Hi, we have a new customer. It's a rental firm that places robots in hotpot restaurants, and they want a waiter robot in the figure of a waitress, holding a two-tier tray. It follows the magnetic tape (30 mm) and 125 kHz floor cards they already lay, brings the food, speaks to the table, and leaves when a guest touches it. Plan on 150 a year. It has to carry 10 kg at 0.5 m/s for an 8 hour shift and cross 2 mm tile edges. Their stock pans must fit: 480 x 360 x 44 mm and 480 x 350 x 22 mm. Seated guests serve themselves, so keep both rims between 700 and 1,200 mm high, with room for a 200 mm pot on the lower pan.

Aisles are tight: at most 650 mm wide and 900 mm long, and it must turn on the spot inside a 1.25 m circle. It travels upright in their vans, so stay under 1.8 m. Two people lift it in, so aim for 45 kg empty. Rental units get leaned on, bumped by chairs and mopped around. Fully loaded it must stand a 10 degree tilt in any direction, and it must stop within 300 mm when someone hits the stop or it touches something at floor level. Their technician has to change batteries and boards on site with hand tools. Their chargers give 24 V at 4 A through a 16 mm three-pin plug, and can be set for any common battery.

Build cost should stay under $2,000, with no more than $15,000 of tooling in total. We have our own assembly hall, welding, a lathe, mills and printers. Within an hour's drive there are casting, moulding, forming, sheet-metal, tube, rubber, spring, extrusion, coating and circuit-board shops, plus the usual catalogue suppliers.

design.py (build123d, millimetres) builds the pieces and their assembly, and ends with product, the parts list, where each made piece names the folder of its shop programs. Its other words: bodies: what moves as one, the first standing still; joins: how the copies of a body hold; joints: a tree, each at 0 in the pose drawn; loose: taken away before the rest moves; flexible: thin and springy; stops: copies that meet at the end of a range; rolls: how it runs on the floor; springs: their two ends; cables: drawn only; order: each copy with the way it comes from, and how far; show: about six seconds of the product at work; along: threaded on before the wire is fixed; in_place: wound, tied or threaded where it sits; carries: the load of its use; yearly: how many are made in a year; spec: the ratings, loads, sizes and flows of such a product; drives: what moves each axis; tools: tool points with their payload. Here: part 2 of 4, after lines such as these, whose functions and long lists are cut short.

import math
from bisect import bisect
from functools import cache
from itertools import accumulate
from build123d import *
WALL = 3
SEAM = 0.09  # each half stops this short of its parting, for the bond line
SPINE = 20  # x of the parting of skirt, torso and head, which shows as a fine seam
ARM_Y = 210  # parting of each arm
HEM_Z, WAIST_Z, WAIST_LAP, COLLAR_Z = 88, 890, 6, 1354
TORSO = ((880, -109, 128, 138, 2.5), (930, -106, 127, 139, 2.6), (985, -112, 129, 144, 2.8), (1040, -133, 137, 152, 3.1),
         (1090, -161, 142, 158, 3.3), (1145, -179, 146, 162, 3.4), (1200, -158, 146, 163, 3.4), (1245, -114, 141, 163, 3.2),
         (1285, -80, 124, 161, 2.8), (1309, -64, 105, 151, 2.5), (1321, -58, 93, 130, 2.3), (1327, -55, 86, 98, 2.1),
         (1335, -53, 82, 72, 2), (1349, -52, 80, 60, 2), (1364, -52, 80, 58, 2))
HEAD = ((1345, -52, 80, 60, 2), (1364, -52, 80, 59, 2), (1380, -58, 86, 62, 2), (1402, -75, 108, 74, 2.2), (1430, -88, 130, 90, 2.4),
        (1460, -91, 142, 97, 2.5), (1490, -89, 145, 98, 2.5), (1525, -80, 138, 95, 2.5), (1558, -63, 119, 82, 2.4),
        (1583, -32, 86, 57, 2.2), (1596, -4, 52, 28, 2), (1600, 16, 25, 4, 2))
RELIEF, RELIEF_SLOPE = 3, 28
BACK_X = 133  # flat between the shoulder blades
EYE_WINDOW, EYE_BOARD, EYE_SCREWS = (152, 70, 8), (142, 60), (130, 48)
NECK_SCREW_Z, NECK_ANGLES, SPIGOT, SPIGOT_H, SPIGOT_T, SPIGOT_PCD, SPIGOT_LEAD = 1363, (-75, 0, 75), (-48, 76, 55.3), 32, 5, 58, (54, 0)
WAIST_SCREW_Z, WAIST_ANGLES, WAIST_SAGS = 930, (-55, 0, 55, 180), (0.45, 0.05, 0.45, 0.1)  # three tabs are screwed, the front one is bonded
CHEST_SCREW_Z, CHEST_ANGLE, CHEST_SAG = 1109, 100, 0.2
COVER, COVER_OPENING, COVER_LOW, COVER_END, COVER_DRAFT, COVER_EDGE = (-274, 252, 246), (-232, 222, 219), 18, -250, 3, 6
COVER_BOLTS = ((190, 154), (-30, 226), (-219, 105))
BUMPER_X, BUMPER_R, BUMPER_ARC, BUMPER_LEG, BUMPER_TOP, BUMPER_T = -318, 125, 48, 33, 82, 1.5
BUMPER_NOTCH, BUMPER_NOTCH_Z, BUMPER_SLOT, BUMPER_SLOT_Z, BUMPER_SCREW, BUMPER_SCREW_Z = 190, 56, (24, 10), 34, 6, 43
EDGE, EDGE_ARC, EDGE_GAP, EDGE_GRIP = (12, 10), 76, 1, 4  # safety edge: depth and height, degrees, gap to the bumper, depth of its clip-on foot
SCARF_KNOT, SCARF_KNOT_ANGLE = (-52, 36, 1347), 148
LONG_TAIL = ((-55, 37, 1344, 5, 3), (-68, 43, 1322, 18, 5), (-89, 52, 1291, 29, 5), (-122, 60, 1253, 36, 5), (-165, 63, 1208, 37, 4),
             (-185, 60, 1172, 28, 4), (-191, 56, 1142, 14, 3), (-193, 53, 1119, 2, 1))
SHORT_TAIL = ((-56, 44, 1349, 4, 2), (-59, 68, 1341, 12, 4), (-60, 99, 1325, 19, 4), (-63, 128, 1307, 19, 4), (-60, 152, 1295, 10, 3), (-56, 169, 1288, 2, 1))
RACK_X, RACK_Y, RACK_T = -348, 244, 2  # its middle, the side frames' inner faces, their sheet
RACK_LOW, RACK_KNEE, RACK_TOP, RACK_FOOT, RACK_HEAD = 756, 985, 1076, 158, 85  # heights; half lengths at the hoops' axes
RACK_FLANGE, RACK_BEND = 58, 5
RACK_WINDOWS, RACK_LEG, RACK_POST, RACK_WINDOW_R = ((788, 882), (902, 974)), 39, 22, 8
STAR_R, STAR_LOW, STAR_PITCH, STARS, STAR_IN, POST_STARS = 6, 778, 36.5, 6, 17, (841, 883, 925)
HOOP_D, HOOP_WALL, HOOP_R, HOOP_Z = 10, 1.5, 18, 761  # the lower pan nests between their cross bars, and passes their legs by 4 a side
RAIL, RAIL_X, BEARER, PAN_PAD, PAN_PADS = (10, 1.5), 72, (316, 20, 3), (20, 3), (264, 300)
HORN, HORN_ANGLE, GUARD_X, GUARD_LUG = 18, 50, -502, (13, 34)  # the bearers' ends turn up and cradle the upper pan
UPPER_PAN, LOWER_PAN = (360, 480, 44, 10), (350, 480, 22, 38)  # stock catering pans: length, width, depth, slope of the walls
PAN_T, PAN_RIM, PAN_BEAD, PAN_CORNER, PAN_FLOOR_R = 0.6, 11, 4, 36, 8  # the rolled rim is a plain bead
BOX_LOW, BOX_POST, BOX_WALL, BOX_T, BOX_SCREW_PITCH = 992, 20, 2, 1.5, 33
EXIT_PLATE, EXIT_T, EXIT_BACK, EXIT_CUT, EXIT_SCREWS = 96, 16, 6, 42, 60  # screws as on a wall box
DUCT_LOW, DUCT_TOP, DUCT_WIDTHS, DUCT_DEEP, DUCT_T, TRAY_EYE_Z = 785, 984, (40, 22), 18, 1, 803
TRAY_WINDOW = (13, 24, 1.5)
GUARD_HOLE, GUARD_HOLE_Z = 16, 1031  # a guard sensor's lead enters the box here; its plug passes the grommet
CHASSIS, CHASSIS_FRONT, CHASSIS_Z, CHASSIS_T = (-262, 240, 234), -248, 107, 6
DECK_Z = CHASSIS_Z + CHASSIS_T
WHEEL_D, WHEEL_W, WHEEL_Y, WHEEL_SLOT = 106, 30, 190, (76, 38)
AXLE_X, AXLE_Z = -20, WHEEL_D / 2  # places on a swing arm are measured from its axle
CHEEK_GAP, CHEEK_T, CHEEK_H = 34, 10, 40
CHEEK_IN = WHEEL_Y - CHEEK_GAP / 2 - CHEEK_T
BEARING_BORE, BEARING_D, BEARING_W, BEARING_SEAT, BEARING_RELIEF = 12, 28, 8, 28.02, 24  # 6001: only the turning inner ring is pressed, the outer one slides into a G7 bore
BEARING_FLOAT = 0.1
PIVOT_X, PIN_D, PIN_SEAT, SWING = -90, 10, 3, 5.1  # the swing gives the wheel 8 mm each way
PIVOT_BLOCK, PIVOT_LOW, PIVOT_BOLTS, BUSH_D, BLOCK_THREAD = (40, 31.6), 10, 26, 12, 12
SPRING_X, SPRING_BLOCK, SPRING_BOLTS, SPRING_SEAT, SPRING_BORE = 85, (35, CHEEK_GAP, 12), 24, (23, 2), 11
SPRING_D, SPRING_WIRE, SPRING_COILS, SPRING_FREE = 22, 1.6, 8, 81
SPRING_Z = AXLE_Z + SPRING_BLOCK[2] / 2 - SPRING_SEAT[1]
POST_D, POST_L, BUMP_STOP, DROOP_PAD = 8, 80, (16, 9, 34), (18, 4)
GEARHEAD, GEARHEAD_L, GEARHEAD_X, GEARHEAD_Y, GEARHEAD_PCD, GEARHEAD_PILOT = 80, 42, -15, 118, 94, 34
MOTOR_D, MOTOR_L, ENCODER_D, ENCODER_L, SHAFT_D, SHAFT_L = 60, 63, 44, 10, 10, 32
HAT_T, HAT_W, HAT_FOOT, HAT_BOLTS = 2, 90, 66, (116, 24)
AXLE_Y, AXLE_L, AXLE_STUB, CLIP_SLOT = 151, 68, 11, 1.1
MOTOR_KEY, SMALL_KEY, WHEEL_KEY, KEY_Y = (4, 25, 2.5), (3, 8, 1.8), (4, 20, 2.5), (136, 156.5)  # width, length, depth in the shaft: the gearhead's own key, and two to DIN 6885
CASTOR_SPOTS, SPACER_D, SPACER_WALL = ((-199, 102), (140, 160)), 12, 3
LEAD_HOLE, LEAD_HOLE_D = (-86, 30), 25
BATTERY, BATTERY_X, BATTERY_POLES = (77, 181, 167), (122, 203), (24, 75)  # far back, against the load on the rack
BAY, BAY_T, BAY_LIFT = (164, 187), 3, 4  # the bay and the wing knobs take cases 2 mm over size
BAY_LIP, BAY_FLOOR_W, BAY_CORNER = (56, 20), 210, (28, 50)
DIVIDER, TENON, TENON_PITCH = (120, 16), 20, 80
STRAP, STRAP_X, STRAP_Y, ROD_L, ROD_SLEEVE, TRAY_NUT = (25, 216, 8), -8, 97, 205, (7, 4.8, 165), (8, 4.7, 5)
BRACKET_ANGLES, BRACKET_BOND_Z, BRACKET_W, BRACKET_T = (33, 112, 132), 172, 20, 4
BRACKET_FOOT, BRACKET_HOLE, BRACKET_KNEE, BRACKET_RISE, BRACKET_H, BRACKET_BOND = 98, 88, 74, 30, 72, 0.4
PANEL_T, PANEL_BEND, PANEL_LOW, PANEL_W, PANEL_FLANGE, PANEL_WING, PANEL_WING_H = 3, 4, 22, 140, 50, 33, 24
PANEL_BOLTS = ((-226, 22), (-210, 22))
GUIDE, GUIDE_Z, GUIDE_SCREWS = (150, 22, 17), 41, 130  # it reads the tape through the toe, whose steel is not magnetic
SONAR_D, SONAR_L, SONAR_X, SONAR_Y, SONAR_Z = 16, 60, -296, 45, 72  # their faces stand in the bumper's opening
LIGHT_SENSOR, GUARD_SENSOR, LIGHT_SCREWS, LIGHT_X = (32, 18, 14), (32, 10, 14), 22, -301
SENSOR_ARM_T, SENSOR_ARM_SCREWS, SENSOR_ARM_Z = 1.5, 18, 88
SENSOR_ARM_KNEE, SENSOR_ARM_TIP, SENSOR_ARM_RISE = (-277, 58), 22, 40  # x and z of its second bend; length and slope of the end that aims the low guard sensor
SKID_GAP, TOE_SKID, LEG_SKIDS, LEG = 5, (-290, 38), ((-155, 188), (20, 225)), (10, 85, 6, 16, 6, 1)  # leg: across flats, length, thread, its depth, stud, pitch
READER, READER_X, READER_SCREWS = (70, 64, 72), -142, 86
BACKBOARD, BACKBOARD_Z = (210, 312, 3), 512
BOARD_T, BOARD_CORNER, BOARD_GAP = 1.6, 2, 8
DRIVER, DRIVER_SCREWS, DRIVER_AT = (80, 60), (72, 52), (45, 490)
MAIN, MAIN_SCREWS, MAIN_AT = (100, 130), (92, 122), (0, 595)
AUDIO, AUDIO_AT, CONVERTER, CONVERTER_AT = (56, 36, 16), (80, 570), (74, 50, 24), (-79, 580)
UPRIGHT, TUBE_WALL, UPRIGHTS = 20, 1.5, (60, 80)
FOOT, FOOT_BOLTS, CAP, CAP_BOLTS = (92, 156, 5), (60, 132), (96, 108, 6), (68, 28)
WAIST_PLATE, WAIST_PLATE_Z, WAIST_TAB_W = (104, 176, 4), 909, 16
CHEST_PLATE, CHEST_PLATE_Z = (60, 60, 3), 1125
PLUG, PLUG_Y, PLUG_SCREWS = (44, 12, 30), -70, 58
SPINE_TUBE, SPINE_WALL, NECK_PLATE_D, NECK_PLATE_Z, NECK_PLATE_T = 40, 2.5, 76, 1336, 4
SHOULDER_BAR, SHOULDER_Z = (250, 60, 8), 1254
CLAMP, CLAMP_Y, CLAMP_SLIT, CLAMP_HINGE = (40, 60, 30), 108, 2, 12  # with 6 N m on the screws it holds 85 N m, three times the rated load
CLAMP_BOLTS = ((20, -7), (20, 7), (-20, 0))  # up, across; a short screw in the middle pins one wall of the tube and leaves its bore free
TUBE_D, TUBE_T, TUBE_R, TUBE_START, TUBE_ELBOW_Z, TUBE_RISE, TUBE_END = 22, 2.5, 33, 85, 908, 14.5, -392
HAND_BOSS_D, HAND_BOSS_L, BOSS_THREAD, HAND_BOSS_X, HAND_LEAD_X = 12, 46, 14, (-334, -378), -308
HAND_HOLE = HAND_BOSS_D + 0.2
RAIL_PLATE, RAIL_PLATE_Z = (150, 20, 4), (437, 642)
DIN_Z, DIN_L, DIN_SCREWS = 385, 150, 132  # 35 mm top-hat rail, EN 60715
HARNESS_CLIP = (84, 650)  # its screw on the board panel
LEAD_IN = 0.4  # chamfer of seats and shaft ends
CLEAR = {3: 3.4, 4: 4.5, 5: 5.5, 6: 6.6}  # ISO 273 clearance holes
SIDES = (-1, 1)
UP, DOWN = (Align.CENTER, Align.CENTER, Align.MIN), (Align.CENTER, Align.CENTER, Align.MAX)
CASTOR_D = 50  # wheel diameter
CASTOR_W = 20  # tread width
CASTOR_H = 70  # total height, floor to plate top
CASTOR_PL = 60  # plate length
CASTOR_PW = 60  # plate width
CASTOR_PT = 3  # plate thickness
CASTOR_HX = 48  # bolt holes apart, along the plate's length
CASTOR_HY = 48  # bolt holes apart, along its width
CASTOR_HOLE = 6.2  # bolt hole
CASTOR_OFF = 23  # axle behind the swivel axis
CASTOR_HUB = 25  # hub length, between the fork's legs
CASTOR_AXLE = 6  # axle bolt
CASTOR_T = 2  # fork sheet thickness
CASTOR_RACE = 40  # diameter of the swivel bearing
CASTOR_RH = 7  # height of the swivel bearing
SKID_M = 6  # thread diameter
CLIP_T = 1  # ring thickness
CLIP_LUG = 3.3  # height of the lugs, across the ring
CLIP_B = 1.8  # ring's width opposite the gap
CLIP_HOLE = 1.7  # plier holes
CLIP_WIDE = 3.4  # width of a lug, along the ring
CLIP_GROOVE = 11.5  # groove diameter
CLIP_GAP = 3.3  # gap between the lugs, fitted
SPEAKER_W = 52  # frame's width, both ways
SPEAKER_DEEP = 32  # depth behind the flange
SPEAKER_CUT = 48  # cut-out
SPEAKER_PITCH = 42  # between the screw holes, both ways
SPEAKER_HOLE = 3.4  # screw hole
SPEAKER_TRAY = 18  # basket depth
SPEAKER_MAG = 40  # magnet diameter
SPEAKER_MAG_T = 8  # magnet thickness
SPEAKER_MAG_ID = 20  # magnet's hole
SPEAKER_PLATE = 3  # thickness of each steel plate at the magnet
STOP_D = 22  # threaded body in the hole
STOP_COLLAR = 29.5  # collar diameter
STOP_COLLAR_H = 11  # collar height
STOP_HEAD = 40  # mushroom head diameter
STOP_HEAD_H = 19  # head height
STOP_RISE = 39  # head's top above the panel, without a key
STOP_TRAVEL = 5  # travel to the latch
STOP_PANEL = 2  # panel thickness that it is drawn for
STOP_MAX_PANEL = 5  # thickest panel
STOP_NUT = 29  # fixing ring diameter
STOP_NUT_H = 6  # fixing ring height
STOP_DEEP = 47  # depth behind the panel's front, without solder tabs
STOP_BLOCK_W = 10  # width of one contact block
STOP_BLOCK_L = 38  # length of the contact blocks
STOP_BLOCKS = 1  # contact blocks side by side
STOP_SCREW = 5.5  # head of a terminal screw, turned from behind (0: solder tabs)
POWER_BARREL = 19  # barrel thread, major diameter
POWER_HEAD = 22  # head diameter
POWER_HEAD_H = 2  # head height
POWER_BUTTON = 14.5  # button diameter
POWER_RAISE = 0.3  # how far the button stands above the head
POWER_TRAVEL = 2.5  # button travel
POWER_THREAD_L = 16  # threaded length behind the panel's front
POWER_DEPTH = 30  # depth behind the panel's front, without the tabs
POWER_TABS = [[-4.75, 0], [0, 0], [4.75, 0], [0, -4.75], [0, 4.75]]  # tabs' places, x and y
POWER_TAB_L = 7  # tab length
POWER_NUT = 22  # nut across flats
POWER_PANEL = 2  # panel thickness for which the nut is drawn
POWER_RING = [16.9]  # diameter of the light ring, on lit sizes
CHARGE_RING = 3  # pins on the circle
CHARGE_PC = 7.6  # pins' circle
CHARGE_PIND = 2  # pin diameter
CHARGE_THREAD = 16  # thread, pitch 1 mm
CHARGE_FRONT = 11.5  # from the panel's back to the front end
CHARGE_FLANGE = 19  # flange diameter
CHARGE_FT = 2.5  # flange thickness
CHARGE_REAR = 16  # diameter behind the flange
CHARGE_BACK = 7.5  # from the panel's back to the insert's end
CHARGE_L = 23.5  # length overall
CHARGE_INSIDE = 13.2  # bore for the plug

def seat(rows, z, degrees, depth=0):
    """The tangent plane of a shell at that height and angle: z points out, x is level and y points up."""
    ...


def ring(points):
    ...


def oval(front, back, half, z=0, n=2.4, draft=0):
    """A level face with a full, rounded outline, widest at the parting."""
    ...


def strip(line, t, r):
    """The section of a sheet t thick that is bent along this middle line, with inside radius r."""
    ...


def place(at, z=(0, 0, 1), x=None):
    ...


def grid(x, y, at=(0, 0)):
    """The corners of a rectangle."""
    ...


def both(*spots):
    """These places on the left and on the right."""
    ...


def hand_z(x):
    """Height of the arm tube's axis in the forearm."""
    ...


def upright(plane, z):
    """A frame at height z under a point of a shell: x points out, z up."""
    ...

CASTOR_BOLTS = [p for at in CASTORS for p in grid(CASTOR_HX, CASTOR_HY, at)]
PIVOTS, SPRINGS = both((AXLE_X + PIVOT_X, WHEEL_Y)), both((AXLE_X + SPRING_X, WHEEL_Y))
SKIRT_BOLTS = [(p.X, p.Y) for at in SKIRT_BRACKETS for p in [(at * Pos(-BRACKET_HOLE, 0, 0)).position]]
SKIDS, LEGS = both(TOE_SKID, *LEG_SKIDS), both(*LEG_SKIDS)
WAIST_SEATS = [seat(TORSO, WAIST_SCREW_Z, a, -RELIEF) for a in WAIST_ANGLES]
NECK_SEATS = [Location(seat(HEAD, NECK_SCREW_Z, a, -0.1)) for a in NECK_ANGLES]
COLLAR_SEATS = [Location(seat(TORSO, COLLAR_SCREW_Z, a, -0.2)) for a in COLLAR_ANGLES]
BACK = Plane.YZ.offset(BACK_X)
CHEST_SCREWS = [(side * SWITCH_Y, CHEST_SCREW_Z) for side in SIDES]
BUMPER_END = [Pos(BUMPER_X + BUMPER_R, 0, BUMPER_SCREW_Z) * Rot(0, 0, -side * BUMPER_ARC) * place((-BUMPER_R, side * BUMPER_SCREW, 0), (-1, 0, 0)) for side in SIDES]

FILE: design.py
def make_scarf():
    """A rolled band round the neck, its knot and two tails."""
    def thread_line(f, lift, fold=0):
        points = []
        for k in range(12, 36):
            spread = abs(math.sin(math.pi * k / 24))
            z = COLLAR_Z - 12 + f * (12 + 22 * spread)
            on = seat(TORSO if z < COLLAR_Z else HEAD, z, SCARF_KNOT_ANGLE + 15 * k).origin
            points.append(on + (on - (SPINE, 0, z)).normalized() * (lift + fold * spread * math.sin(9 * f + k * math.pi / 4)))
        return ring(points)
    sides = [Shell.make_loft([thread_line(0, 2.5), *[thread_line(f / 10, *rise) for f in range(1, 10, 2)], thread_line(1, 2.5)]).face() for rise in ((0, 0), (6, 1.3))]
    with BuildPart() as scarf:
        with Locations(SCARF_KNOT):
            Sphere(13)
        add(Solid(Shell(sides)).fix())
        for rows in (LONG_TAIL, SHORT_TAIL):
            line, sections = [Vector(row[:3]) for row in rows], []
            for k, (*_, wide, thick) in enumerate(rows):
                along = (line[min(k + 1, len(rows) - 1)] - line[max(k - 1, 0)]).normalized()
                cut = Plane(line[k], along.cross(Vector(-1, 0, 0.6)), along)
                turns = [i * math.pi / 8 for i in range(4, 20)]
                sections.append(ring([cut.from_local_coords((wide * math.cos(t), thick * (0.6 * math.sin(t) + 0.4 * math.sin(6 * math.cos(t) + k / 2)))) for t in turns]))
            add(Solid.make_loft(sections))
        with Locations(*NECK_SEATS, *COLLAR_SEATS):
            Cylinder(3.5, 5.4, mode=Mode.SUBTRACT)  # the cloth gives over the screw heads
    return scarf.part


# ---------------------------------------------------------------- rack
def rack_edge(z):
    """Half the rack's length at that height, to the hoops' axes."""
    return RACK_FOOT + (RACK_HEAD - RACK_FOOT) * (z - RACK_LOW - RACK_T / 2) / (RACK_KNEE - RACK_LOW - RACK_T / 2)


def make_side_frame():
    """The left frame, about the middle of its inner face; turned round it is the right one, so it has the hand's holes both ways."""
    slant, r = math.hypot(1, rack_edge(0) - rack_edge(1)), HOOP_D / 2
    by_bend, by_leg = r * slant + 0.05, math.sqrt(r ** 2 - (r - RACK_T) ** 2) * slant + 0.05
    heel, straight = RACK_LOW + RACK_BEND + RACK_T, HOOP_Z + HOOP_R
    edge = [(rack_edge(heel) - by_bend, RACK_LOW), (rack_edge(heel) - by_bend, heel), (rack_edge(straight - r) - by_bend, straight - r), (rack_edge(straight) - by_leg, straight),
            (RACK_HEAD - by_leg, RACK_KNEE), (RACK_HEAD, BOX_LOW), (RACK_HEAD, RACK_TOP)]
    with BuildPart() as frame:
        extrude(Plane.YZ * strip([(-RACK_T / 2, RACK_TOP), (-RACK_T / 2, RACK_LOW + RACK_T / 2), (RACK_FLANGE, RACK_LOW + RACK_T / 2)], RACK_T, RACK_BEND), RACK_FOOT, both=True)
        with BuildSketch(Plane.XZ):
            Polygon(*edge, *[(-x, z) for x, z in edge[::-1]], align=None)
        extrude(amount=2 * RACK_FLANGE, both=True, mode=Mode.INTERSECT)
        with BuildSketch(Plane.XZ) as openings:
            for low, high in RACK_WINDOWS:
                Polygon((RACK_POST, low), (rack_edge(low) - RACK_LEG, low), (rack_edge(high) - RACK_LEG, high), (RACK_POST, high), align=None)
            fillet(openings.vertices(), RACK_WINDOW_R)
            with Locations(*[(abs(x - RACK_X), hand_z(x)) for x in HAND_BOSS_X]):
                Circle(CLEAR[6] / 2)
            with Locations((HAND_LEAD_X - RACK_X, hand_z(HAND_LEAD_X))):
                Circle(HAND_HOLE / 2)
            mirror(about=Plane.YZ)
            with Locations((0, GUARD_HOLE_Z)):
                Circle(GUARD_HOLE / 2)
            legs = [(side * (rack_edge(z) - STAR_IN), z) for z in (STAR_LOW + k * STAR_PITCH for k in range(STARS)) for side in SIDES]
            with Locations(*legs, *[(0, z) for z in POST_STARS]):
                Polygon(*[Vector(0, STAR_R / (1 + k % 2)).rotate(Axis.Z, 36 * k) for k in range(10)], align=None)
            with Locations((0, TRAY_EYE_Z)):
                RectangleRounded(*TRAY_WINDOW)
        extrude(amount=2 * RACK_T, both=True, mode=Mode.SUBTRACT)
    return frame.part


def hoop_line():
    """Corners of the hoop, which lies flat with its legs along x."""
    leg, half = math.hypot(rack_edge(HOOP_Z) - RACK_HEAD, RACK_KNEE - HOOP_Z) - 8, RACK_Y + HOOP_D / 2
    return [(leg, -half, 0), (0, -half, 0), (0, half, 0), (leg, half, 0)]


def bent_tube(corners, d, wall, radius):
    with BuildPart() as tube:
        with BuildLine() as path:
            for before, corner, after in zip(corners, corners[1:], corners[2:]):
                start = before if before is corners[0] else (Vector(before) + corner) / 2
                FilletPolyline(start, corner, after if after is corners[-1] else (Vector(after) + corner) / 2, radius=radius)
        with BuildSketch(Plane(corners[0], z_dir=Vector(corners[1]) - corners[0])):
            Circle(d / 2)
            Circle(d / 2 - wall, mode=Mode.SUBTRACT)
        sweep(path=path.wire())
    return tube.part


def make_rack_hoop():
    return bent_tube(hoop_line(), HOOP_D, HOOP_WALL, HOOP_R)


def make_rack_rail():
    return box_tube(*RAIL, 2 * RACK_Y)


def make_pan_bearer():
    """A bar with upturned ends, and a lug at its front for the guard sensor."""
    (long, wide, t), horn = BEARER, Vector(HORN, 0).rotate(Axis.Z, HORN_ANGLE)
    half = [(long / 2, t / 2), (long / 2 + horn.X, t / 2 + horn.Y)]
    with BuildPart() as bearer:
        extrude(Plane.XZ * strip([(-x, z) for x, z in half[::-1]] + half, t, t + 1), wide / 2, both=True)
        with Locations((GUARD_X + GUARD_SENSOR[2] / 2 - RACK_X, 0)):
            Box(*GUARD_LUG, t, align=UP)
            with GridLocations(0, LIGHT_SCREWS, 1, 2):
                Hole(CLEAR[3] / 2)
    return bearer.part


def box_tube(size, wall, length):
    with BuildPart() as tube:
        with BuildSketch():
            RectangleRounded(size, size, wall + 1)
            RectangleRounded(size - 2 * wall, size - 2 * wall, 1, mode=Mode.SUBTRACT)
        extrude(amount=length)
    return tube.part


def make_box_post():
    with BuildPart() as post:
        add(box_tube(BOX_POST, BOX_WALL, RACK_TOP - BOX_LOW))
        with Locations(place((0, -BOX_POST / 2, (RACK_TOP - BOX_LOW) / 2), (0, -1, 0), (0, 0, 1))), GridLocations(BOX_SCREW_PITCH, 0, 3, 1):
            Hole(1.5, 2 * BOX_WALL)
    return post.part


def make_box_face():
    """Its origin is the middle of its top edge."""
    with BuildPart() as face:
        with BuildSketch():
            with Locations((0, (BOX_LOW - RACK_TOP) / 2)):
                RectangleRounded(2 * RACK_HEAD, RACK_TOP - BOX_LOW, 2)
                with GridLocations(2 * RACK_HEAD - BOX_POST, BOX_SCREW_PITCH, 2, 3):
                    Circle(CLEAR[3] / 2, mode=Mode.SUBTRACT)
            with Locations((0, -EXIT_PLATE / 2)):
                RectangleRounded(EXIT_CUT, EXIT_CUT, 2, mode=Mode.SUBTRACT)
                with GridLocations(EXIT_SCREWS, 0, 2, 1):
                    Circle(CLEAR[3] / 2, mode=Mode.SUBTRACT)
        extrude(amount=BOX_T)
    return face.part


def make_box_lid():
    """Welded over side frame and posts, it sheds spills beyond the face."""
    return plate((2 * RACK_HEAD, RACK_T + BOX_POST + BOX_T, BOX_T), {}, 1)


def make_sensor_duct():
    """A tapered channel, open toward z = 0. Its round foot has no wall, so that the tray sensor goes in there"""
    def wedge(inset, radius):
        with BuildPart() as solid:
            with BuildSketch():
                low, top = (w / 2 - inset for w in DUCT_WIDTHS)
                Polygon((-low, DUCT_LOW), (low, DUCT_LOW), (top, DUCT_TOP), (-top, DUCT_TOP), align=None)
            extrude(amount=DUCT_DEEP - inset)
            fillet(solid.edges().group_by(Axis.Z)[-1].sort_by(SortBy.LENGTH)[-2:], radius)
        return solid.part
    with BuildPart() as duct:
        add(wedge(0, 2 * DUCT_T))
        add(wedge(DUCT_T, DUCT_T), mode=Mode.SUBTRACT)
        with Locations((0, DUCT_LOW, DUCT_DEEP)):
            Cylinder(DUCT_WIDTHS[0] / 2 - 2.5 * DUCT_T, DUCT_T, align=DOWN)
    return duct.part


def pan(size):
    """A catering pan with a rolled rim; its floor's underside is at z = 0."""
    long, wide, deep, slope = size

    def rim(inset):
        with BuildSketch(mode=Mode.PRIVATE) as outline:
            RectangleRounded(long - 2 * inset, wide - 2 * inset, PAN_CORNER - inset)
        return outline.sketch

    def bowl(inset):
        with BuildPart() as solid:
            extrude(Pos(0, 0, deep) * rim(PAN_RIM + inset / math.cos(math.radians(slope))), inset - deep, taper=slope)
            fillet(solid.edges().group_by(Axis.Z)[0], PAN_FLOOR_R - inset)
        return solid.part
    with BuildPart() as tray:
        with BuildSketch(Plane.XZ), Locations(((long - PAN_BEAD) / 2, deep - PAN_BEAD / 4)):
            Circle(PAN_BEAD / 2)
        sweep(path=Pos(0, 0, deep - PAN_BEAD / 4) * rim(PAN_BEAD / 2).wire())
        extrude(Pos(0, 0, deep) * rim(PAN_BEAD / 2), -PAN_T)
        add(bowl(0))
        add(bowl(PAN_T), mode=Mode.SUBTRACT)
    return tray.part


def make_upper_pan():
    return pan(UPPER_PAN)


def make_lower_pan():
    return pan(LOWER_PAN)


# ---------------------------------------------------------------- chassis
def plate(size, holes, corner=5):
    """A flat plate with holes, {diameter: places}."""
    with BuildPart() as flat:
        with BuildSketch():
            RectangleRounded(*size[:2], corner)
            for d, spots in holes.items():
                with Locations(*spots):
                    Circle(d / 2, mode=Mode.SUBTRACT)
        extrude(amount=size[2])
    return flat.part


def pair(pitch, at=(0, 0)):
    """Two places in a row along x."""
    return [(at[0] + side * pitch / 2, at[1]) for side in SIDES]


def upright_pair(pitch, at):
    """Two places, one above the other."""
    return [(at[0], at[1] + side * pitch / 2) for side in SIDES]


BAY_X = sum(BATTERY_X) / 2
STRAP_RODS = both(*[(x + STRAP_X, STRAP_Y) for x in BATTERY_X])
PIVOT_BLOCK_BOLTS = [p for at in PIVOTS for p in pair(PIVOT_BOLTS, at)]
DRIVERS = [(side * DRIVER_AT[0], DRIVER_AT[1]) for side in SIDES]
BOARD_POSTS = [p for at in DRIVERS for p in grid(*DRIVER_SCREWS, at)] + grid(*MAIN_SCREWS, MAIN_AT)
MODULE_BOLTS = upright_pair(CONVERTER[0] + 12, CONVERTER_AT) + upright_pair(AUDIO[0] + 12, AUDIO_AT)
BACKBOARD_BOLTS = [p for z in RAIL_PLATE_Z for p in pair(DIN_SCREWS, (0, z))]


def make_chassis_plate():
    holes = {5: CASTOR_BOLTS + PIVOT_BLOCK_BOLTS + STRAP_RODS + both(*PANEL_BOLTS), 6: grid(*FOOT_BOLTS) + SPRINGS + LEGS,
             4: both(*COVER_BOLTS) + pair(READER_SCREWS, (READER_X, 0)), CLEAR[4]: SKIRT_BOLTS, LEAD_HOLE_D: both(LEAD_HOLE)}
    with BuildPart() as chassis:
        with BuildSketch():
            add(oval(*CHASSIS))
            split(bisect_by=Plane.YZ.offset(CHASSIS_FRONT))
            with Locations(*both((AXLE_X, WHEEL_Y))):
                RectangleRounded(*WHEEL_SLOT, 6, mode=Mode.SUBTRACT)
            for d, spots in holes.items():
                with Locations(*spots):
                    Circle(d / 2, mode=Mode.SUBTRACT)
        extrude(amount=CHASSIS_T)
    return chassis.part


def sleeve(outside, inside, length):
    with BuildPart() as tube:
        Cylinder(outside / 2, length, align=UP)
        Hole(inside / 2)
    return tube.part


def make_castor_spacer():
    return sleeve(SPACER_D, SPACER_D - 2 * SPACER_WALL, CHASSIS_Z - CASTOR_H)


def make_board_panel():
    holes = {CLEAR[4]: BACKBOARD_BOLTS, 4: [*pair(DIN_SCREWS, (0, DIN_Z)), HARNESS_CLIP], 3: BOARD_POSTS + MODULE_BOLTS}
    return plate(BACKBOARD, {d: [(y, z - BACKBOARD_Z) for y, z in spots] for d, spots in holes.items()}, 10)


def make_main_board():
    return plate((*MAIN, BOARD_T), {3.2: grid(*MAIN_SCREWS)}, BOARD_CORNER)


def make_driver_board():
    return plate((*DRIVER, BOARD_T), {3.2: grid(*DRIVER_SCREWS)}, BOARD_CORNER)


def make_eye_board():
    return plate((*EYE_BOARD, BOARD_T), {3.2: grid(*EYE_SCREWS)}, BOARD_CORNER)


def make_battery_strap():
    return plate(STRAP, {CLEAR[5]: both((0, STRAP_Y))})


def make_battery_tray():
    """Stands on spacers and reaches back over the base cover; four lips and a divider locate the batteries."""
    (long, wide), (lip, high), t = BAY, BAY_LIP, BAY_T
    end, edge = long / 2 - 2 * t, BAY_FLOOR_W / 2
    floor = [(-end, edge), (end - BAY_CORNER[0], edge), (end, edge - BAY_CORNER[1])]
    with BuildPart() as tray:
        with BuildSketch():
            Polygon(*[(x, -y) for x, y in floor], *floor[::-1], align=None)
            with Locations(*both((STRAP_X, edge))):
                Rectangle(lip + 2 * t, BAY_FLOOR_W - wide + 4 * t, mode=Mode.SUBTRACT)
        extrude(amount=t)
        for plane, span in ((Plane.XZ, long), (Plane.YZ.offset(STRAP_X), wide)):
            half = [((span + t) / 2, t / 2), ((span + t) / 2, high)]
            extrude(plane * strip([(-x, z) for x, z in half[::-1]] + half, t, t), lip / 2, both=True)
        with Locations(*[(x - BAY_X, y) for x, y in STRAP_RODS]):
            Hole(CLEAR[5] / 2)
        with GridLocations(0, TENON_PITCH, 1, 2):
            Box(t + 0.2, TENON + 0.2, 3 * t, mode=Mode.SUBTRACT)
    return tray.part


def make_tray_divider():
    """Its two tenons stand in the tray's slots and are welded from below, so that no bead lies under a battery."""
    with BuildPart() as divider:
        with BuildSketch() as outline:
            Rectangle(*DIVIDER, align=(Align.CENTER, Align.MIN))
            fillet(outline.vertices().group_by(Axis.Y)[-1], 5)
            with GridLocations(TENON_PITCH, 0, 2, 1):
                Rectangle(TENON, 2 * BAY_T)
        extrude(amount=BAY_T)
    return divider.part


def make_tray_spacer():
    return sleeve(SPACER_D, SPACER_D - 2 * SPACER_WALL, BAY_LIFT)


def make_skirt_bracket():
    """Its upright leg is bonded to the skirt at x = 0; its foot stands on the chassis."""
    t = BRACKET_T
    line = [(-BRACKET_FOOT, t / 2), (-BRACKET_KNEE, t / 2), (-t / 2, t / 2 + (BRACKET_KNEE - t / 2) * math.tan(math.radians(BRACKET_RISE))), (-t / 2, BRACKET_H)]
    with BuildPart() as bracket:
        extrude(Plane.XZ * strip(line, t, t), BRACKET_W / 2, both=True)
        with Locations((-BRACKET_HOLE, 0)):
            Hole(2)
    return bracket.part


NOSE_X, EDGE_R = BUMPER_X + BUMPER_R, BUMPER_R - BUMPER_T - EDGE_GAP
TOE_R = EDGE_R - EDGE[0] + EDGE_GRIP
PANEL_X, LIGHT_BOLTS = COVER_END - SEAM - PANEL_T, both((LIGHT_X + LIGHT_SENSOR[2] / 2, LIGHT_SCREWS / 2))
# The upper face of the sensor arm's tip: z runs along the tip, y into the sheet
ARM_TIP = Pos(SENSOR_ARM_KNEE[0], 0, SENSOR_ARM_KNEE[1]) * Rot(0, SENSOR_ARM_RISE, 0) * place((-SENSOR_ARM_TIP, 0, SENSOR_ARM_T / 2), (-1, 0, 0), (0, 1, 0))
ARM_TIP_SEATS = [ARM_TIP * place((x, 0, z), (0, -1, 0)) for x, z in pair(LIGHT_SCREWS, (0, -GUARD_SENSOR[2] / 2))]


def make_sensor_panel():
    """Closes the front of the base. Its wings carry the bumper, and its toe the safety edge and two anti-tip feet."""
    t, x = PANEL_T, PANEL_X + PANEL_T / 2
    on_wing = (BUMPER_END[1] * Pos(0, 0, -BUMPER_T - t / 2)).position
    along = Vector(0, 1).rotate(Axis.Z, -BUMPER_ARC)
    corner = on_wing + along * (x - on_wing.X) / along.X
    tip, low, high = corner - along * PANEL_WING, PANEL_LOW + t / 2, CHASSIS_Z - t / 2
    with BuildPart() as panel:
        extrude(Plane.XZ * strip([(BUMPER_X, low), (x, low), (x, high), (x + PANEL_FLANGE, high)], t, PANEL_BEND), PANEL_W / 2, both=True)
        with Locations((NOSE_X, 0)):
            Cylinder(TOE_R, DECK_Z, align=UP, mode=Mode.INTERSECT)
        extrude(Plane.XY.offset(BUMPER_SCREW_Z) * strip([(tip.X, -tip.Y), (x, -corner.Y), (x, corner.Y), (tip.X, tip.Y)], t, PANEL_BEND), PANEL_WING_H / 2, both=True)
        with Locations(*[(*p, CHASSIS_Z) for p in both(*PANEL_BOLTS)]):
            Hole(CLEAR[5] / 2, 2 * t)
        with Locations(*[(*p, low) for p in both(TOE_SKID)]):
            Hole(SKID_M / 2, t)
        with Locations(*[(*p, low) for p in LIGHT_BOLTS]):
            Hole(CLEAR[3] / 2, t)
        with Locations(*BUMPER_END):
            Hole(CLEAR[4] / 2, BUMPER_T + 2 * t)
        with Locations(Plane.YZ.offset(x)):
            with Locations(*pair(2 * SONAR_Y, (0, SONAR_Z))):
                Hole(SONAR_D / 2 + 0.25, t)
            with Locations(*pair(GUIDE_SCREWS, (0, GUIDE_Z))):
                Hole(CLEAR[4] / 2, t)
            with Locations(*pair(SENSOR_ARM_SCREWS, (0, SENSOR_ARM_Z))):
                Hole(1.5, t)
    return panel.part


def make_sensor_arm():
    """Holds the low guard sensor in the bumper's opening, and aims it up past the rack's front edge."""
    t, (x, z) = SENSOR_ARM_T, SENSOR_ARM_KNEE
    line = [(PANEL_X - t / 2, SENSOR_ARM_Z + 8), (PANEL_X - t / 2, z), (x, z), Vector(-SENSOR_ARM_TIP, 0).rotate(Axis.Z, -SENSOR_ARM_RISE) + (x, z)]
    with BuildPart() as arm:
        extrude(Plane.XZ * strip(line, t, t), GUARD_SENSOR[0] / 2, both=True)
        with Locations(*ARM_TIP_SEATS):
            Hole(CLEAR[3] / 2, 2 * t)
        with Locations(Plane.YZ.offset(PANEL_X)), Locations(*pair(SENSOR_ARM_SCREWS, (0, SENSOR_ARM_Z))):
            Hole(CLEAR[3] / 2, 2 * t)
    return arm.part


# ---------------------------------------------------------------- drive units
GEARHEAD_BOLTS = grid(GEARHEAD_PCD / math.sqrt(2), GEARHEAD_PCD / math.sqrt(2), (GEARHEAD_X, 0))
BRACKET_BOLTS = grid(*HAT_BOLTS, (GEARHEAD_X, 0))


def cheek_outline():
    half = [(PIVOT_X - 12, 11), (GEARHEAD_X - HAT_FOOT, CHEEK_H / 2), (GEARHEAD_X + HAT_FOOT, CHEEK_H / 2), (SPRING_X + SPRING_BOLTS / 2 + 9, 9)]
    with BuildSketch(mode=Mode.PRIVATE) as outline:
        Polygon(*[(x, -y) for x, y in half], *half[::-1], align=None)
        fillet(outline.vertices(), 6)
    return outline.sketch


def make_swing_cheek():
    """One side of a swing arm; its top faces the wheel."""
    with BuildPart() as cheek:
        extrude(cheek_outline(), CHEEK_T)
        with Locations((0, 0, CHEEK_T)):
            CounterBoreHole(BEARING_RELIEF / 2, BEARING_SEAT / 2, BEARING_W + BEARING_FLOAT)
            with Locations((PIVOT_X, 0)):
                CounterBoreHole(CLEAR[5] / 2, PIN_D / 2, PIN_SEAT)
            chamfer(cheek.faces().sort_by(Axis.Z)[-1].inner_wires().edges(), LEAD_IN)
            with Locations(*pair(SPRING_BOLTS, (SPRING_X, 0))):
                Hole(CLEAR[5] / 2)
            with Locations(*BRACKET_BOLTS):
                Hole(2.5)
    return cheek.part


def make_motor_bracket():
    """A hat section: the gearhead seats on z = 0, the feet on the inner cheek."""
    t, high = HAT_T, CHEEK_IN - GEARHEAD_Y
    half = [(HAT_W / 2, t / 2), (HAT_W / 2, high - t / 2), (HAT_FOOT, high - t / 2)]
    side = [(GEARHEAD / 2, 0), (GEARHEAD / 2, 10), (CHEEK_H / 2, high - 10), (CHEEK_H / 2, high)]
    with BuildPart() as bracket:
        extrude(Plane.XZ * Pos(GEARHEAD_X, 0) * strip([(-x, z) for x, z in half[::-1]] + half, t, t), GEARHEAD, both=True)
        with BuildSketch(Plane.YZ):
            Polygon(*side, *[(-y, z) for y, z in side[::-1]], align=None)
        extrude(amount=2 * GEARHEAD, both=True, mode=Mode.INTERSECT)
        Hole(GEARHEAD_PILOT / 2 + 0.15)
        with Locations(*GEARHEAD_BOLTS):
            Hole(CLEAR[5] / 2)
        with Locations(*BRACKET_BOLTS):
            Hole(CLEAR[5] / 2)
    return bracket.part


def axle_grooves():
    """Where the circlip grooves start along the axle."""
    return WHEEL_Y - CHEEK_GAP / 2 - BEARING_W - CLIP_SLOT - AXLE_Y, WHEEL_Y + CHEEK_GAP / 2 + BEARING_W - AXLE_Y


AXLE_FITS = SHAFT_D - 0.02, BEARING_BORE + 0.01  # f7 in the coupling, k6 in the bearings
AXLE_KEYS = (SMALL_KEY, SHAFT_D, KEY_Y[1] - AXLE_Y), (WHEEL_KEY, BEARING_BORE, WHEEL_Y - AXLE_Y)


def make_axle():
    with BuildPart() as axle:
        Cylinder(AXLE_FITS[0] / 2, AXLE_STUB, align=UP)
        with Locations((0, 0, AXLE_STUB)):
            Cylinder(AXLE_FITS[1] / 2, AXLE_L - AXLE_STUB, align=UP)
        ends = axle.edges().filter_by(GeomType.CIRCLE).group_by(Axis.Z)
        chamfer([end.sort_by(SortBy.RADIUS)[-1] for end in ends], LEAD_IN)
        for z in axle_grooves():
            with BuildSketch(Plane.XY.offset(z)):
                Circle(BEARING_BORE)
                Circle(CLIP_GROOVE / 2, mode=Mode.SUBTRACT)
            extrude(amount=CLIP_SLOT, mode=Mode.SUBTRACT)
        for (wide, long, deep), d, z in AXLE_KEYS:
            with BuildSketch(Plane.YZ.offset(d / 2 - deep)), Locations((0, z)):
                SlotOverall(long, wide, rotation=90)
            extrude(amount=wide, mode=Mode.SUBTRACT)
    return axle.part


PIN_FIT, PIN_L, PIN_THREAD = PIN_D - 0.04, CHEEK_GAP + 2 * PIN_SEAT, 12


def make_pivot_pin():
    with BuildPart() as pin:
        Cylinder(PIN_FIT / 2, PIN_L, align=UP)
        chamfer(pin.edges().filter_by(GeomType.CIRCLE), LEAD_IN)
        with Locations((0, 0, 0), (0, 0, PIN_L)):
            Cylinder(2.5, 2 * PIN_THREAD, mode=Mode.SUBTRACT)
    return pin.part


def make_pivot_block():
    """Its bore lies along z, and y points up to the chassis."""
    high = CHASSIS_Z - AXLE_Z
    with BuildPart() as block:
        with Locations((0, (high - PIVOT_LOW) / 2)):
            Box(PIVOT_BLOCK[0], high + PIVOT_LOW, PIVOT_BLOCK[1])
        Hole(BUSH_D / 2)
        chamfer(block.edges().filter_by(GeomType.CIRCLE), LEAD_IN)
        with Locations(*[place((x, high, 0), (0, 1, 0)) for x, _ in pair(PIVOT_BOLTS)]):
            Hole(CLEAR[5] / 2)
    return block.part


def make_spring_block():
    with BuildPart() as block:
        Box(*SPRING_BLOCK)
        with Locations((0, 0, SPRING_BLOCK[2] / 2)):
            CounterBoreHole(SPRING_BORE / 2, SPRING_SEAT[0] / 2, SPRING_SEAT[1])
        with Locations(*[place((x, y, 0), (0, y, 0)) for x, y in grid(SPRING_BOLTS, CHEEK_GAP)]):
            Hole(2.5, BLOCK_THREAD)
    return block.part


def make_spring():
    return sleeve(SPRING_D, SPRING_D - 2 * SPRING_WIRE, CHASSIS_Z - SPRING_Z)


def make_bump_stop():
    return sleeve(*BUMP_STOP)


def make_droop_pad():
    return sleeve(DROOP_PAD[0], POST_D, DROOP_PAD[1])


# ---------------------------------------------------------------- frame
UPRIGHT_L, SPINE_L = WAIST_PLATE_Z - CAP[2] - DECK_Z - FOOT[2], NECK_PLATE_Z - WAIST_PLATE_Z - WAIST_PLATE[2]

def make_column_foot():
    return plate(FOOT, {CLEAR[6]: grid(*FOOT_BOLTS), 8: grid(*UPRIGHTS), 44: [(0, 0)]}, 8)


def make_upright():
    return box_tube(UPRIGHT, TUBE_WALL, UPRIGHT_L)


def make_column_cap():
    return plate(CAP, {6: grid(*CAP_BOLTS)})


def make_rail_plate():
    return plate(RAIL_PLATE, {4: pair(DIN_SCREWS)})


def shell_stay(at, sag, z, t, root):
    """An arm of a plate at height z that starts so far from the middle, and ends in a tab behind this seat of the torso."""
    tab, high, lean = at.offset(-WALL - sag - t / 2), at.origin.Z - z, -at.z_dir.Z
    tip = math.copysign(8, high)
    section = strip([(root - math.hypot(tab.origin.X, tab.origin.Y), t / 2), (-lean * (high - t / 2), t / 2), (lean * tip, high + tip)], t, t)
    with BuildPart() as stay:
        extrude(upright(tab, 0) * (Plane.XZ * section), WAIST_TAB_W / 2, both=True)
    return stay.part


def make_chest_plate():
    """Sits on the spine: two stays are bonded to the torso's flanks, and its back is screwed to two more, between screen and buttons."""
    t = CHEST_PLATE[2]
    with BuildPart() as chest:
        add(plate(CHEST_PLATE, {}))
        for side, (y, z) in zip(SIDES, CHEST_SCREWS):
            add(shell_stay(seat(TORSO, z, side * CHEST_ANGLE, -RELIEF), CHEST_SAG, CHEST_PLATE_Z, t, SPINE_TUBE / 2))
            add(shell_stay(BACK.shift_origin((BACK_X, y, z)), 0, CHEST_PLATE_Z, t, 5))
        with Locations(*[BACK * Pos(y, z - CHEST_PLATE_Z) for y, z in CHEST_SCREWS]):
            Hole(2, 4 * t)
        with BuildSketch():
            RectangleRounded(SPINE_TUBE + 0.3, SPINE_TUBE + 0.3, SPINE_WALL)
        extrude(amount=t, mode=Mode.SUBTRACT)
    return chest.part


def make_waist_plate():
    """Four stays end in tabs that lie against the inside of the belt."""
    t = WAIST_PLATE[2]
    with BuildPart() as waist:
        add(plate(WAIST_PLATE, {}, 10))
        for at, sag in zip(WAIST_SEATS, WAIST_SAGS):
            add(shell_stay(at, sag, WAIST_PLATE_Z, t, 45))
        with Locations(*[Pos(0, 0, -WAIST_PLATE_Z) * Location(at) for at in WAIST_SEATS[:3]]):
            Hole(2, 4 * t)
        with BuildSketch():
            Circle(4)  # vents the spine
            with Locations(*grid(*CAP_BOLTS)):
                Circle(CLEAR[6] / 2)
            with Locations((0, PLUG_Y)):
                RectangleRounded(PLUG[0] + 1, PLUG[1] + 1, 1)
            with Locations(*pair(PLUG_SCREWS, (0, PLUG_Y))):
                Circle(1.5)
        extrude(amount=t, mode=Mode.SUBTRACT)
    return waist.part


def make_spine():
    return box_tube(SPINE_TUBE, SPINE_WALL, SPINE_L)


def make_shoulder_bar():
    return plate(SHOULDER_BAR, {6: [(side * CLAMP_Y + across, up) for up, across in CLAMP_BOLTS for side in SIDES]})


def make_neck_plate():
    with BuildPart() as neck:
        Cylinder(NECK_PLATE_D / 2, NECK_PLATE_T, align=UP)
        with PolarLocations(SPIGOT_PCD / 2, 4):
            Hole(2)
    return neck.part


CLAMP_BORE = TUBE_D + 0.1


def make_shoulder_clamp():
    with BuildPart() as clamp:
        Box(*CLAMP)
        Hole(CLAMP_BORE / 2)
        chamfer(clamp.edges().filter_by(GeomType.CIRCLE).sort_by(Axis.Z)[-1], 2 * LEAD_IN)
        with Locations((0, CLAMP_HINGE - CLAMP[1] / 2)):
            Box(CLAMP_SLIT, CLAMP[1], CLAMP[2], align=(Align.CENTER, Align.MIN, Align.CENTER), mode=Mode.SUBTRACT)
        with Locations(Plane.YZ), Locations(*CLAMP_BOLTS):
            Hole(CLEAR[6] / 2)
        with Locations(Plane.YZ):
            Hole(3)  # tapped on both sides, so that it serves either arm
    return clamp.part


def arm_line(side):
    """Corners of an arm tube, from the shoulder clamp to the hand."""
    y = side * ARM_Y
    return [(0, side * TUBE_START, SHOULDER_Z), (0, y, SHOULDER_Z), (0, y, TUBE_ELBOW_Z), (TUBE_END, y, hand_z(TUBE_END))]


def tube_holes(side):
    """Diameter, mouth and depth of an arm tube's holes: through one wall for the clamp's pin and the rack's lead, through both for the bosses."""
    hand = lambda x: place((x, side * (ARM_Y + TUBE_D / 2), hand_z(x)), (0, side, 0))
    return [(CLEAR[6], place((TUBE_D / 2, side * CLAMP_Y, SHOULDER_Z), (1, 0, 0)), 2 * TUBE_T), (HAND_HOLE, hand(HAND_LEAD_X), 3 * TUBE_T),
            *[(HAND_HOLE, hand(x), TUBE_D) for x in HAND_BOSS_X]]


def arm_tube(side):
    with BuildPart() as tube:
        add(bent_tube(arm_line(side), TUBE_D, TUBE_T, TUBE_R))
        for d, at, depth in tube_holes(side):
            with Locations(at):
                Hole(d / 2, depth + 1)
    return tube.part


def make_left_arm_tube():
    return arm_tube(-1)


def make_right_arm_tube():
    return arm_tube(1)


def make_hand_boss():
    with BuildPart() as boss:
        Cylinder(HAND_BOSS_D / 2, HAND_BOSS_L, align=DOWN)
        chamfer(boss.edges().sort_by(Axis.Z)[-1], LEAD_IN)
        Hole(3, BOSS_THREAD)
    return boss.part


# ---------------------------------------------------------------- units as sold
def make_castor_plate():
    with BuildPart() as plate:
        with Locations((0, 0, -CASTOR_PT / 2)):
            Box(CASTOR_PL, CASTOR_PW, CASTOR_PT)
        fillet(plate.edges().filter_by(Axis.Z), 2.5 * CASTOR_PT)
        with GridLocations(CASTOR_HX, CASTOR_HY, 2, 2):
            Hole(CASTOR_HOLE / 2)
        with Locations((0, 0, -CASTOR_PT)):  # upper ball race
            Cone(0.36 * CASTOR_RACE, 0.46 * CASTOR_RACE, 0.45 * CASTOR_RH, rotation=(180, 0, 0), align=(Align.CENTER, Align.CENTER, Align.MIN))
        floor = CASTOR_PT + CASTOR_RH + CASTOR_T
        with Locations((0, 0, -floor / 2 - 0.2)):  # king pin, riveted under the fork
            Cylinder(CASTOR_AXLE / 2 + 1, floor + 0.4 - CASTOR_PT)
        with Locations((0, 0, -floor - 0.2)):
            Cone(0.8 * CASTOR_AXLE + 1, 0.6 * CASTOR_AXLE, 0.3 * CASTOR_AXLE, rotation=(180, 0, 0), align=(Align.CENTER, Align.CENTER, Align.MIN))
        Cylinder(0.8 * CASTOR_AXLE, CASTOR_PT, mode=Mode.SUBTRACT)  # the pin's head lies sunk in the plate
    return plate.part


def make_castor_fork():
    top, axle = -CASTOR_PT - CASTOR_RH, CASTOR_D / 2 - CASTOR_H
    with BuildPart() as fork:
        with BuildSketch(Plane.YZ):  # bent sheet: a crown and two legs
            with Locations((0, top - CASTOR_H)):
                RectangleRounded(CASTOR_HUB + 2 * CASTOR_T, 2 * CASTOR_H, 2.5 * CASTOR_T)
                RectangleRounded(CASTOR_HUB, 2 * CASTOR_H - 2 * CASTOR_T, 1.5 * CASTOR_T, mode=Mode.SUBTRACT)
        extrude(amount=2 * CASTOR_D, both=True)
        with BuildSketch(Plane.XZ):  # outline from the side
            with Locations((-CASTOR_OFF, axle)):
                Circle(1.3 * CASTOR_AXLE)
            with Locations((0, top - CASTOR_RH / 2)):
                Rectangle(CASTOR_RACE, CASTOR_RH)
            make_hull()
        extrude(amount=CASTOR_D, both=True, mode=Mode.INTERSECT)
        with Locations((0, 0, top)):  # lower ball race
            Cone(CASTOR_RACE / 2, 0.46 * CASTOR_RACE, 0.5 * CASTOR_RH, align=(Align.CENTER, Align.CENTER, Align.MIN))
        with Locations((0, 0, top)):
            Cylinder(CASTOR_AXLE / 2 + 1.1, 3 * CASTOR_RH, mode=Mode.SUBTRACT)
        with Locations(Location((-CASTOR_OFF, 0, axle), (90, 0, 0))):
            Cylinder(CASTOR_AXLE / 2, CASTOR_HUB + 2 * CASTOR_T + 1.6 * CASTOR_AXLE)
        for side in (-1, 1):  # bolt head and nut
            with BuildSketch(Plane((-CASTOR_OFF, side * (CASTOR_HUB / 2 + CASTOR_T), axle), (1, 0, 0), (0, side, 0))):
                RegularPolygon(0.8 * CASTOR_AXLE, 6, major_radius=False)
            extrude(amount=0.65 * CASTOR_AXLE)
    return fork.part


def make_castor_wheel():
    with BuildPart() as wheel:
        with Locations(Location((-CASTOR_OFF, 0, CASTOR_D / 2 - CASTOR_H), (90, 0, 0))):
            Cylinder(CASTOR_D / 2, CASTOR_W)
        fillet(wheel.edges().filter_by(GeomType.CIRCLE), 0.16 * CASTOR_W)
        for side in (-1, 1):
            with Locations(Location((-CASTOR_OFF, side * CASTOR_W / 2, CASTOR_D / 2 - CASTOR_H), (90, 0, 0))):
                Cylinder(0.38 * CASTOR_D, 0.06 * CASTOR_W, mode=Mode.SUBTRACT)  # the rim lies in from the tread
                Cylinder(0.33 * CASTOR_D, 0.6 * CASTOR_W, mode=Mode.SUBTRACT)
        with Locations(Location((-CASTOR_OFF, 0, CASTOR_D / 2 - CASTOR_H), (90, 0, 0))):
            Cylinder(0.9 * CASTOR_AXLE + 2, CASTOR_HUB - 0.4)
            Cylinder(CASTOR_AXLE / 2 + 0.1, 2 * CASTOR_HUB, mode=Mode.SUBTRACT)
    return wheel.part


def make_clip_ring():
    inner = CLIP_GROOVE / 2  # it sits on the groove's floor
    across = CLIP_GAP / 2 + CLIP_WIDE / 2  # from the middle to a plier hole
    with BuildPart() as ring:
        with BuildSketch() as flat:
            with Locations((0, 0.2 * CLIP_B)):
                Circle(inner + 0.8 * CLIP_B)  # off centre: the ring thins towards its lugs
            with Locations((-across, -0.6 * inner), (across, -0.6 * inner)):
                Rectangle(CLIP_WIDE, inner + CLIP_LUG, align=(Align.CENTER, Align.MAX))
            Circle(inner + CLIP_LUG, mode=Mode.INTERSECT)
            Circle(inner, mode=Mode.SUBTRACT)
            Rectangle(CLIP_GAP, inner + 2 * CLIP_LUG, align=(Align.CENTER, Align.MAX), mode=Mode.SUBTRACT)
            fillet(flat.vertices(), 0.15 * CLIP_B)
            down = math.sqrt((inner + CLIP_LUG - CLIP_HOLE) ** 2 - across**2)
            with Locations((-across, -down), (across, -down)):
                Circle(CLIP_HOLE / 2, mode=Mode.SUBTRACT)  # for the pliers
        extrude(amount=CLIP_T)
    return ring.part


def make_speaker_frame():
    a, b = SPEAKER_CUT / 2 - 1.5, min(SPEAKER_MAG / 2 + 3, SPEAKER_CUT / 2 - 2)
    with BuildPart() as frame:
        with BuildSketch(Plane.XZ):  # 0.8 mm sheet, pressed to a bowl
            with BuildLine():
                Polyline((0, -SPEAKER_TRAY), (b, -SPEAKER_TRAY), (a + 0.9, 0), (a + 0.9, 0.8), (a, 0.8), (b - 0.9, -SPEAKER_TRAY + 0.8), (0, -SPEAKER_TRAY + 0.8), close=True)
            make_face()
        revolve(axis=Axis.Z)
        with PolarLocations((a + b) / 2, 4):
            with Locations((0, 0, -SPEAKER_TRAY * 0.48)):
                Box(12, SPEAKER_CUT * 0.42, SPEAKER_TRAY * 0.5, mode=Mode.SUBTRACT)  # windows behind the cone
        with BuildSketch():
            with BuildSketch(mode=Mode.PRIVATE) as rounds:
                Circle(SPEAKER_W / 2)
                with GridLocations(SPEAKER_PITCH, SPEAKER_PITCH, 2, 2):
                    Circle(SPEAKER_HOLE)
            make_hull(rounds.sketch.edges())
            Circle(a, mode=Mode.SUBTRACT)
            with GridLocations(SPEAKER_PITCH, SPEAKER_PITCH, 2, 2):
                Circle(SPEAKER_HOLE / 2, mode=Mode.SUBTRACT)
        extrude(amount=0.8)
        with Locations((0, 0, -SPEAKER_TRAY), (0, 0, -SPEAKER_TRAY - SPEAKER_PLATE - SPEAKER_MAG_T)):
            Cylinder(SPEAKER_MAG / 2 - 1, SPEAKER_PLATE, align=(Align.CENTER, Align.CENTER, Align.MAX))
        with Locations((0, 0, -SPEAKER_TRAY)):
            Cylinder(SPEAKER_MAG_ID / 2 - 2, SPEAKER_DEEP - SPEAKER_TRAY, align=(Align.CENTER, Align.CENTER, Align.MAX))  # the pole
    return frame.part


def make_speaker_magnet():
    with BuildPart() as magnet:
        with Locations((0, 0, -SPEAKER_TRAY - SPEAKER_PLATE)):
            Cylinder(SPEAKER_MAG / 2, SPEAKER_MAG_T, align=(Align.CENTER, Align.CENTER, Align.MAX))
            Cylinder(SPEAKER_MAG_ID / 2, SPEAKER_MAG_T, align=(Align.CENTER, Align.CENTER, Align.MAX), mode=Mode.SUBTRACT)
        chamfer(magnet.edges().filter_by(GeomType.CIRCLE), 0.5)
    return magnet.part


def make_speaker_cone():
    a, c, low, roll = SPEAKER_CUT / 2 - 1.5, SPEAKER_MAG_ID / 2 - 1.4, -SPEAKER_TRAY + 2.5, 0.08 * SPEAKER_W
    with BuildPart() as cone:
        with BuildSketch(Plane.XZ):  # edge, half-round roll, cone and dust cap: one curve drawn twice, 0.4 mm apart
            with BuildLine():
                for z in (0.8, 1.2):
                    Line((a + 1.5, z), (a - 0.5, z))
                    ThreePointArc((a - 0.5, z), (a - 0.5 - roll / 2, z + 0.35 * roll), (a - 0.5 - roll, z))
                    Line((a - 0.5 - roll, z), (c, low + z))
                    ThreePointArc((c, low + z), (c / 2, low + z + 0.26 * c), (0, low + z + 0.35 * c))
                Line((a + 1.5, 0.8), (a + 1.5, 1.2))
                Line((0, low + 0.35 * c + 0.8), (0, low + 0.35 * c + 1.2))
            make_face()
        revolve(axis=Axis.Z)
        with BuildSketch(Plane.XY.offset(0.8)):  # the card ring that holds the edge down
            Circle(SPEAKER_W / 2 - 0.5)
            Circle(a + 0.5, mode=Mode.SUBTRACT)
            with GridLocations(SPEAKER_PITCH, SPEAKER_PITCH, 2, 2):
                Circle(SPEAKER_HOLE, mode=Mode.SUBTRACT)
        extrude(amount=1.2)
    return cone.part


def make_speaker_terminals():
    inner = SPEAKER_MAG / 2 - 0.9
    long = min(SPEAKER_CUT / 2 - 0.8, SPEAKER_MAG / 2 + 8) - inner  # so that the tags pass the cut-out
    with BuildPart() as terminals:
        with Locations((0, -inner, -SPEAKER_TRAY)):
            Box(10, 2.8, 1, align=(Align.CENTER, Align.MAX, Align.MAX))  # fibre board under the bowl's floor
        with Locations((-3, -inner, -SPEAKER_TRAY - 1), (3, -inner, -SPEAKER_TRAY - 1)):
            Box(2.4, long, 0.5, align=(Align.CENTER, Align.MAX, Align.MAX))
    return terminals.part


def make_stop_body():
    with BuildPart() as body:
        Cylinder(STOP_COLLAR / 2, STOP_COLLAR_H, align=(Align.CENTER, Align.CENTER, Align.MIN))
        fillet(body.edges().group_by(Axis.Z)[-1], 1.2)
        Cylinder(STOP_D / 2, STOP_MAX_PANEL + STOP_NUT_H + 2, rotation=(180, 0, 0), align=(Align.CENTER, Align.CENTER, Align.MIN))
        with Locations((0, 0, STOP_COLLAR_H)):
            Cylinder(0.41 * STOP_D + 0.15, 2 * STOP_TRAVEL + 2, mode=Mode.SUBTRACT)  # the head's stem slides here
    return body.part


def make_stop_head():
    with BuildPart() as head:
        with Locations((0, 0, STOP_RISE - STOP_HEAD_H / 2)):
            Cylinder(STOP_HEAD / 2, STOP_HEAD_H)
        fillet(head.edges().group_by(Axis.Z)[-1], 0.5 * STOP_HEAD_H)
        fillet(head.edges().group_by(Axis.Z)[0], 1.5)
        with Locations((0, 0, STOP_COLLAR_H - 0.8)):
            Cylinder(0.41 * STOP_D, STOP_RISE - STOP_COLLAR_H - 2, align=(Align.CENTER, Align.CENTER, Align.MIN))
        with BuildSketch(Plane.XY.offset(STOP_RISE)):  # arrows that show the way to turn
            for a in (0, 120, 240):
                SlotArc(CenterArc((0, 0), 0.19 * STOP_HEAD, a, 60), 0.035 * STOP_HEAD)
                with Locations(Location((0.19 * STOP_HEAD * math.cos(math.radians(a)), 0.19 * STOP_HEAD * math.sin(math.radians(a)), 0), (0, 0, a + 30))):
                    RegularPolygon(0.07 * STOP_HEAD, 3)
        extrude(amount=-0.7, mode=Mode.SUBTRACT)
    return head.part


def make_stop_nut():
    with BuildPart() as nut:
        with Locations((0, 0, -STOP_PANEL - STOP_NUT_H / 2)):
            Cylinder(STOP_NUT / 2, STOP_NUT_H)
            with PolarLocations(STOP_NUT / 2, 12):
                Cylinder(0.05 * STOP_NUT, STOP_NUT_H, mode=Mode.SUBTRACT)
            Cylinder(STOP_D / 2, STOP_NUT_H, mode=Mode.SUBTRACT)
    return nut.part


def make_stop_contacts():
    top = -STOP_MAX_PANEL - STOP_NUT_H - 2
    with BuildPart() as contacts:
        with Locations((0, 0, top - 3)):
            Box(STOP_COLLAR, STOP_COLLAR, 6)  # coupling on the body's end
        fillet(contacts.edges().filter_by(Axis.Z), 2)
        with Locations((0, 0, (top - 6 - STOP_DEEP) / 2)):
            with GridLocations(STOP_BLOCK_W, 0, STOP_BLOCKS, 1):
                Box(STOP_BLOCK_W - 0.3, STOP_BLOCK_L, STOP_DEEP + top - 6)
        with GridLocations(STOP_BLOCK_W, STOP_BLOCK_L, STOP_BLOCKS, 2):
            with Locations((0, 0, 8 - STOP_DEEP)):
                Box(4.5, 12, 4.5, mode=Mode.SUBTRACT)  # the wire goes in at the block's end
        with GridLocations(STOP_BLOCK_W, STOP_BLOCK_L - 10, STOP_BLOCKS, 2):
            with Locations((0, 0, -STOP_DEEP)):
                Cylinder(STOP_SCREW / 2 + 0.5, 6, mode=Mode.SUBTRACT)
            with Locations((0, 0, 2.2 - STOP_DEEP)):
                Cylinder(STOP_SCREW / 2, 2.4)  # terminal screw, sunk
            with Locations((0, 0, 1 - STOP_DEEP)):
                Box(STOP_SCREW, 1, 1.6, mode=Mode.SUBTRACT)
    return contacts.part


def make_power_body():
    with BuildPart() as body:
        with Locations((0, 0, POWER_HEAD_H / 2)):
            Cylinder(POWER_HEAD / 2, POWER_HEAD_H)
        chamfer(body.edges().sort_by(Axis.Z)[-1], 0.8)
        with Locations((0, 0, -POWER_THREAD_L / 2)):
            Cylinder(POWER_BARREL / 2, POWER_THREAD_L)
        with Locations((0, 0, -POWER_DEPTH / 2)):
            Cylinder(POWER_BARREL / 2 - 1, POWER_DEPTH)  # plastic switch block
        with Locations(*[(x, y, -POWER_DEPTH - POWER_TAB_L / 2) for x, y in POWER_TABS]):
            Box(0.5, 2.2 if POWER_BARREL < 14 else 2.8, POWER_TAB_L)
        with Locations(*[Location((x, y, -POWER_DEPTH - POWER_TAB_L + 2), (0, 90, 0)) for x, y in POWER_TABS]):
            Cylinder(0.6, 1, mode=Mode.SUBTRACT)
        for ring in POWER_RING:  # light ring round the button
            with Locations((0, 0, POWER_HEAD_H)):
                Cylinder(ring / 2, 0.5, mode=Mode.SUBTRACT)
        with Locations((0, 0, POWER_HEAD_H - 2.6 - POWER_TRAVEL)):
            Cylinder(POWER_BUTTON / 2 + 0.1, 9, align=(Align.CENTER, Align.CENTER, Align.MIN), mode=Mode.SUBTRACT)
    return body.part


def make_power_button():
    with BuildPart() as button:
        with Locations((0, 0, POWER_HEAD_H - 2.5)):
            Cylinder(POWER_BUTTON / 2, 2.5 + POWER_RAISE, align=(Align.CENTER, Align.CENTER, Align.MIN))
        fillet(button.edges().sort_by(Axis.Z)[-1], 0.25)
    return button.part


def make_power_nut():
    with BuildPart() as nut:
        with BuildSketch(Plane.XY.offset(-POWER_PANEL)):
            RegularPolygon(POWER_NUT / 2, 6, major_radius=False)
            Circle(POWER_BARREL / 2 + 0.04, mode=Mode.SUBTRACT)
        extrude(amount=-3)
    return nut.part


def make_charge_shell():
    with BuildPart() as shell:
        with BuildSketch(Plane.XY.offset(-CHARGE_BACK)):
            Circle(CHARGE_REAR / 2)
        extrude(amount=CHARGE_BACK)
        with BuildSketch(Plane.XY.offset(-CHARGE_FT)):
            Circle(CHARGE_FLANGE / 2)
        extrude(amount=CHARGE_FT)
        with BuildSketch():
            Circle(CHARGE_THREAD / 2)
        extrude(amount=CHARGE_FRONT)
        chamfer(shell.faces().sort_by(Axis.Z)[-1].edges(), 0.4)
        Cylinder(CHARGE_INSIDE / 2, 3 * CHARGE_L, mode=Mode.SUBTRACT)
        with Locations((0, CHARGE_INSIDE / 2, 0)):  # the slot for the plug's key
            Box(2.2, 1.2, CHARGE_FRONT + 1, align=(Align.CENTER, Align.CENTER, Align.MIN), mode=Mode.SUBTRACT)
    return shell.part


def make_charge_insert():
    with BuildPart() as insert:
        with Locations((0, 0, -CHARGE_BACK)):
            Cylinder(CHARGE_INSIDE / 2, CHARGE_BACK + 1, align=(Align.CENTER, Align.CENTER, Align.MIN))
        with PolarLocations(CHARGE_PC / 2, CHARGE_RING, start_angle=90 + 180 / CHARGE_RING):
            Cylinder(CHARGE_PIND / 2, 3 * CHARGE_L, mode=Mode.SUBTRACT)
    return insert.part
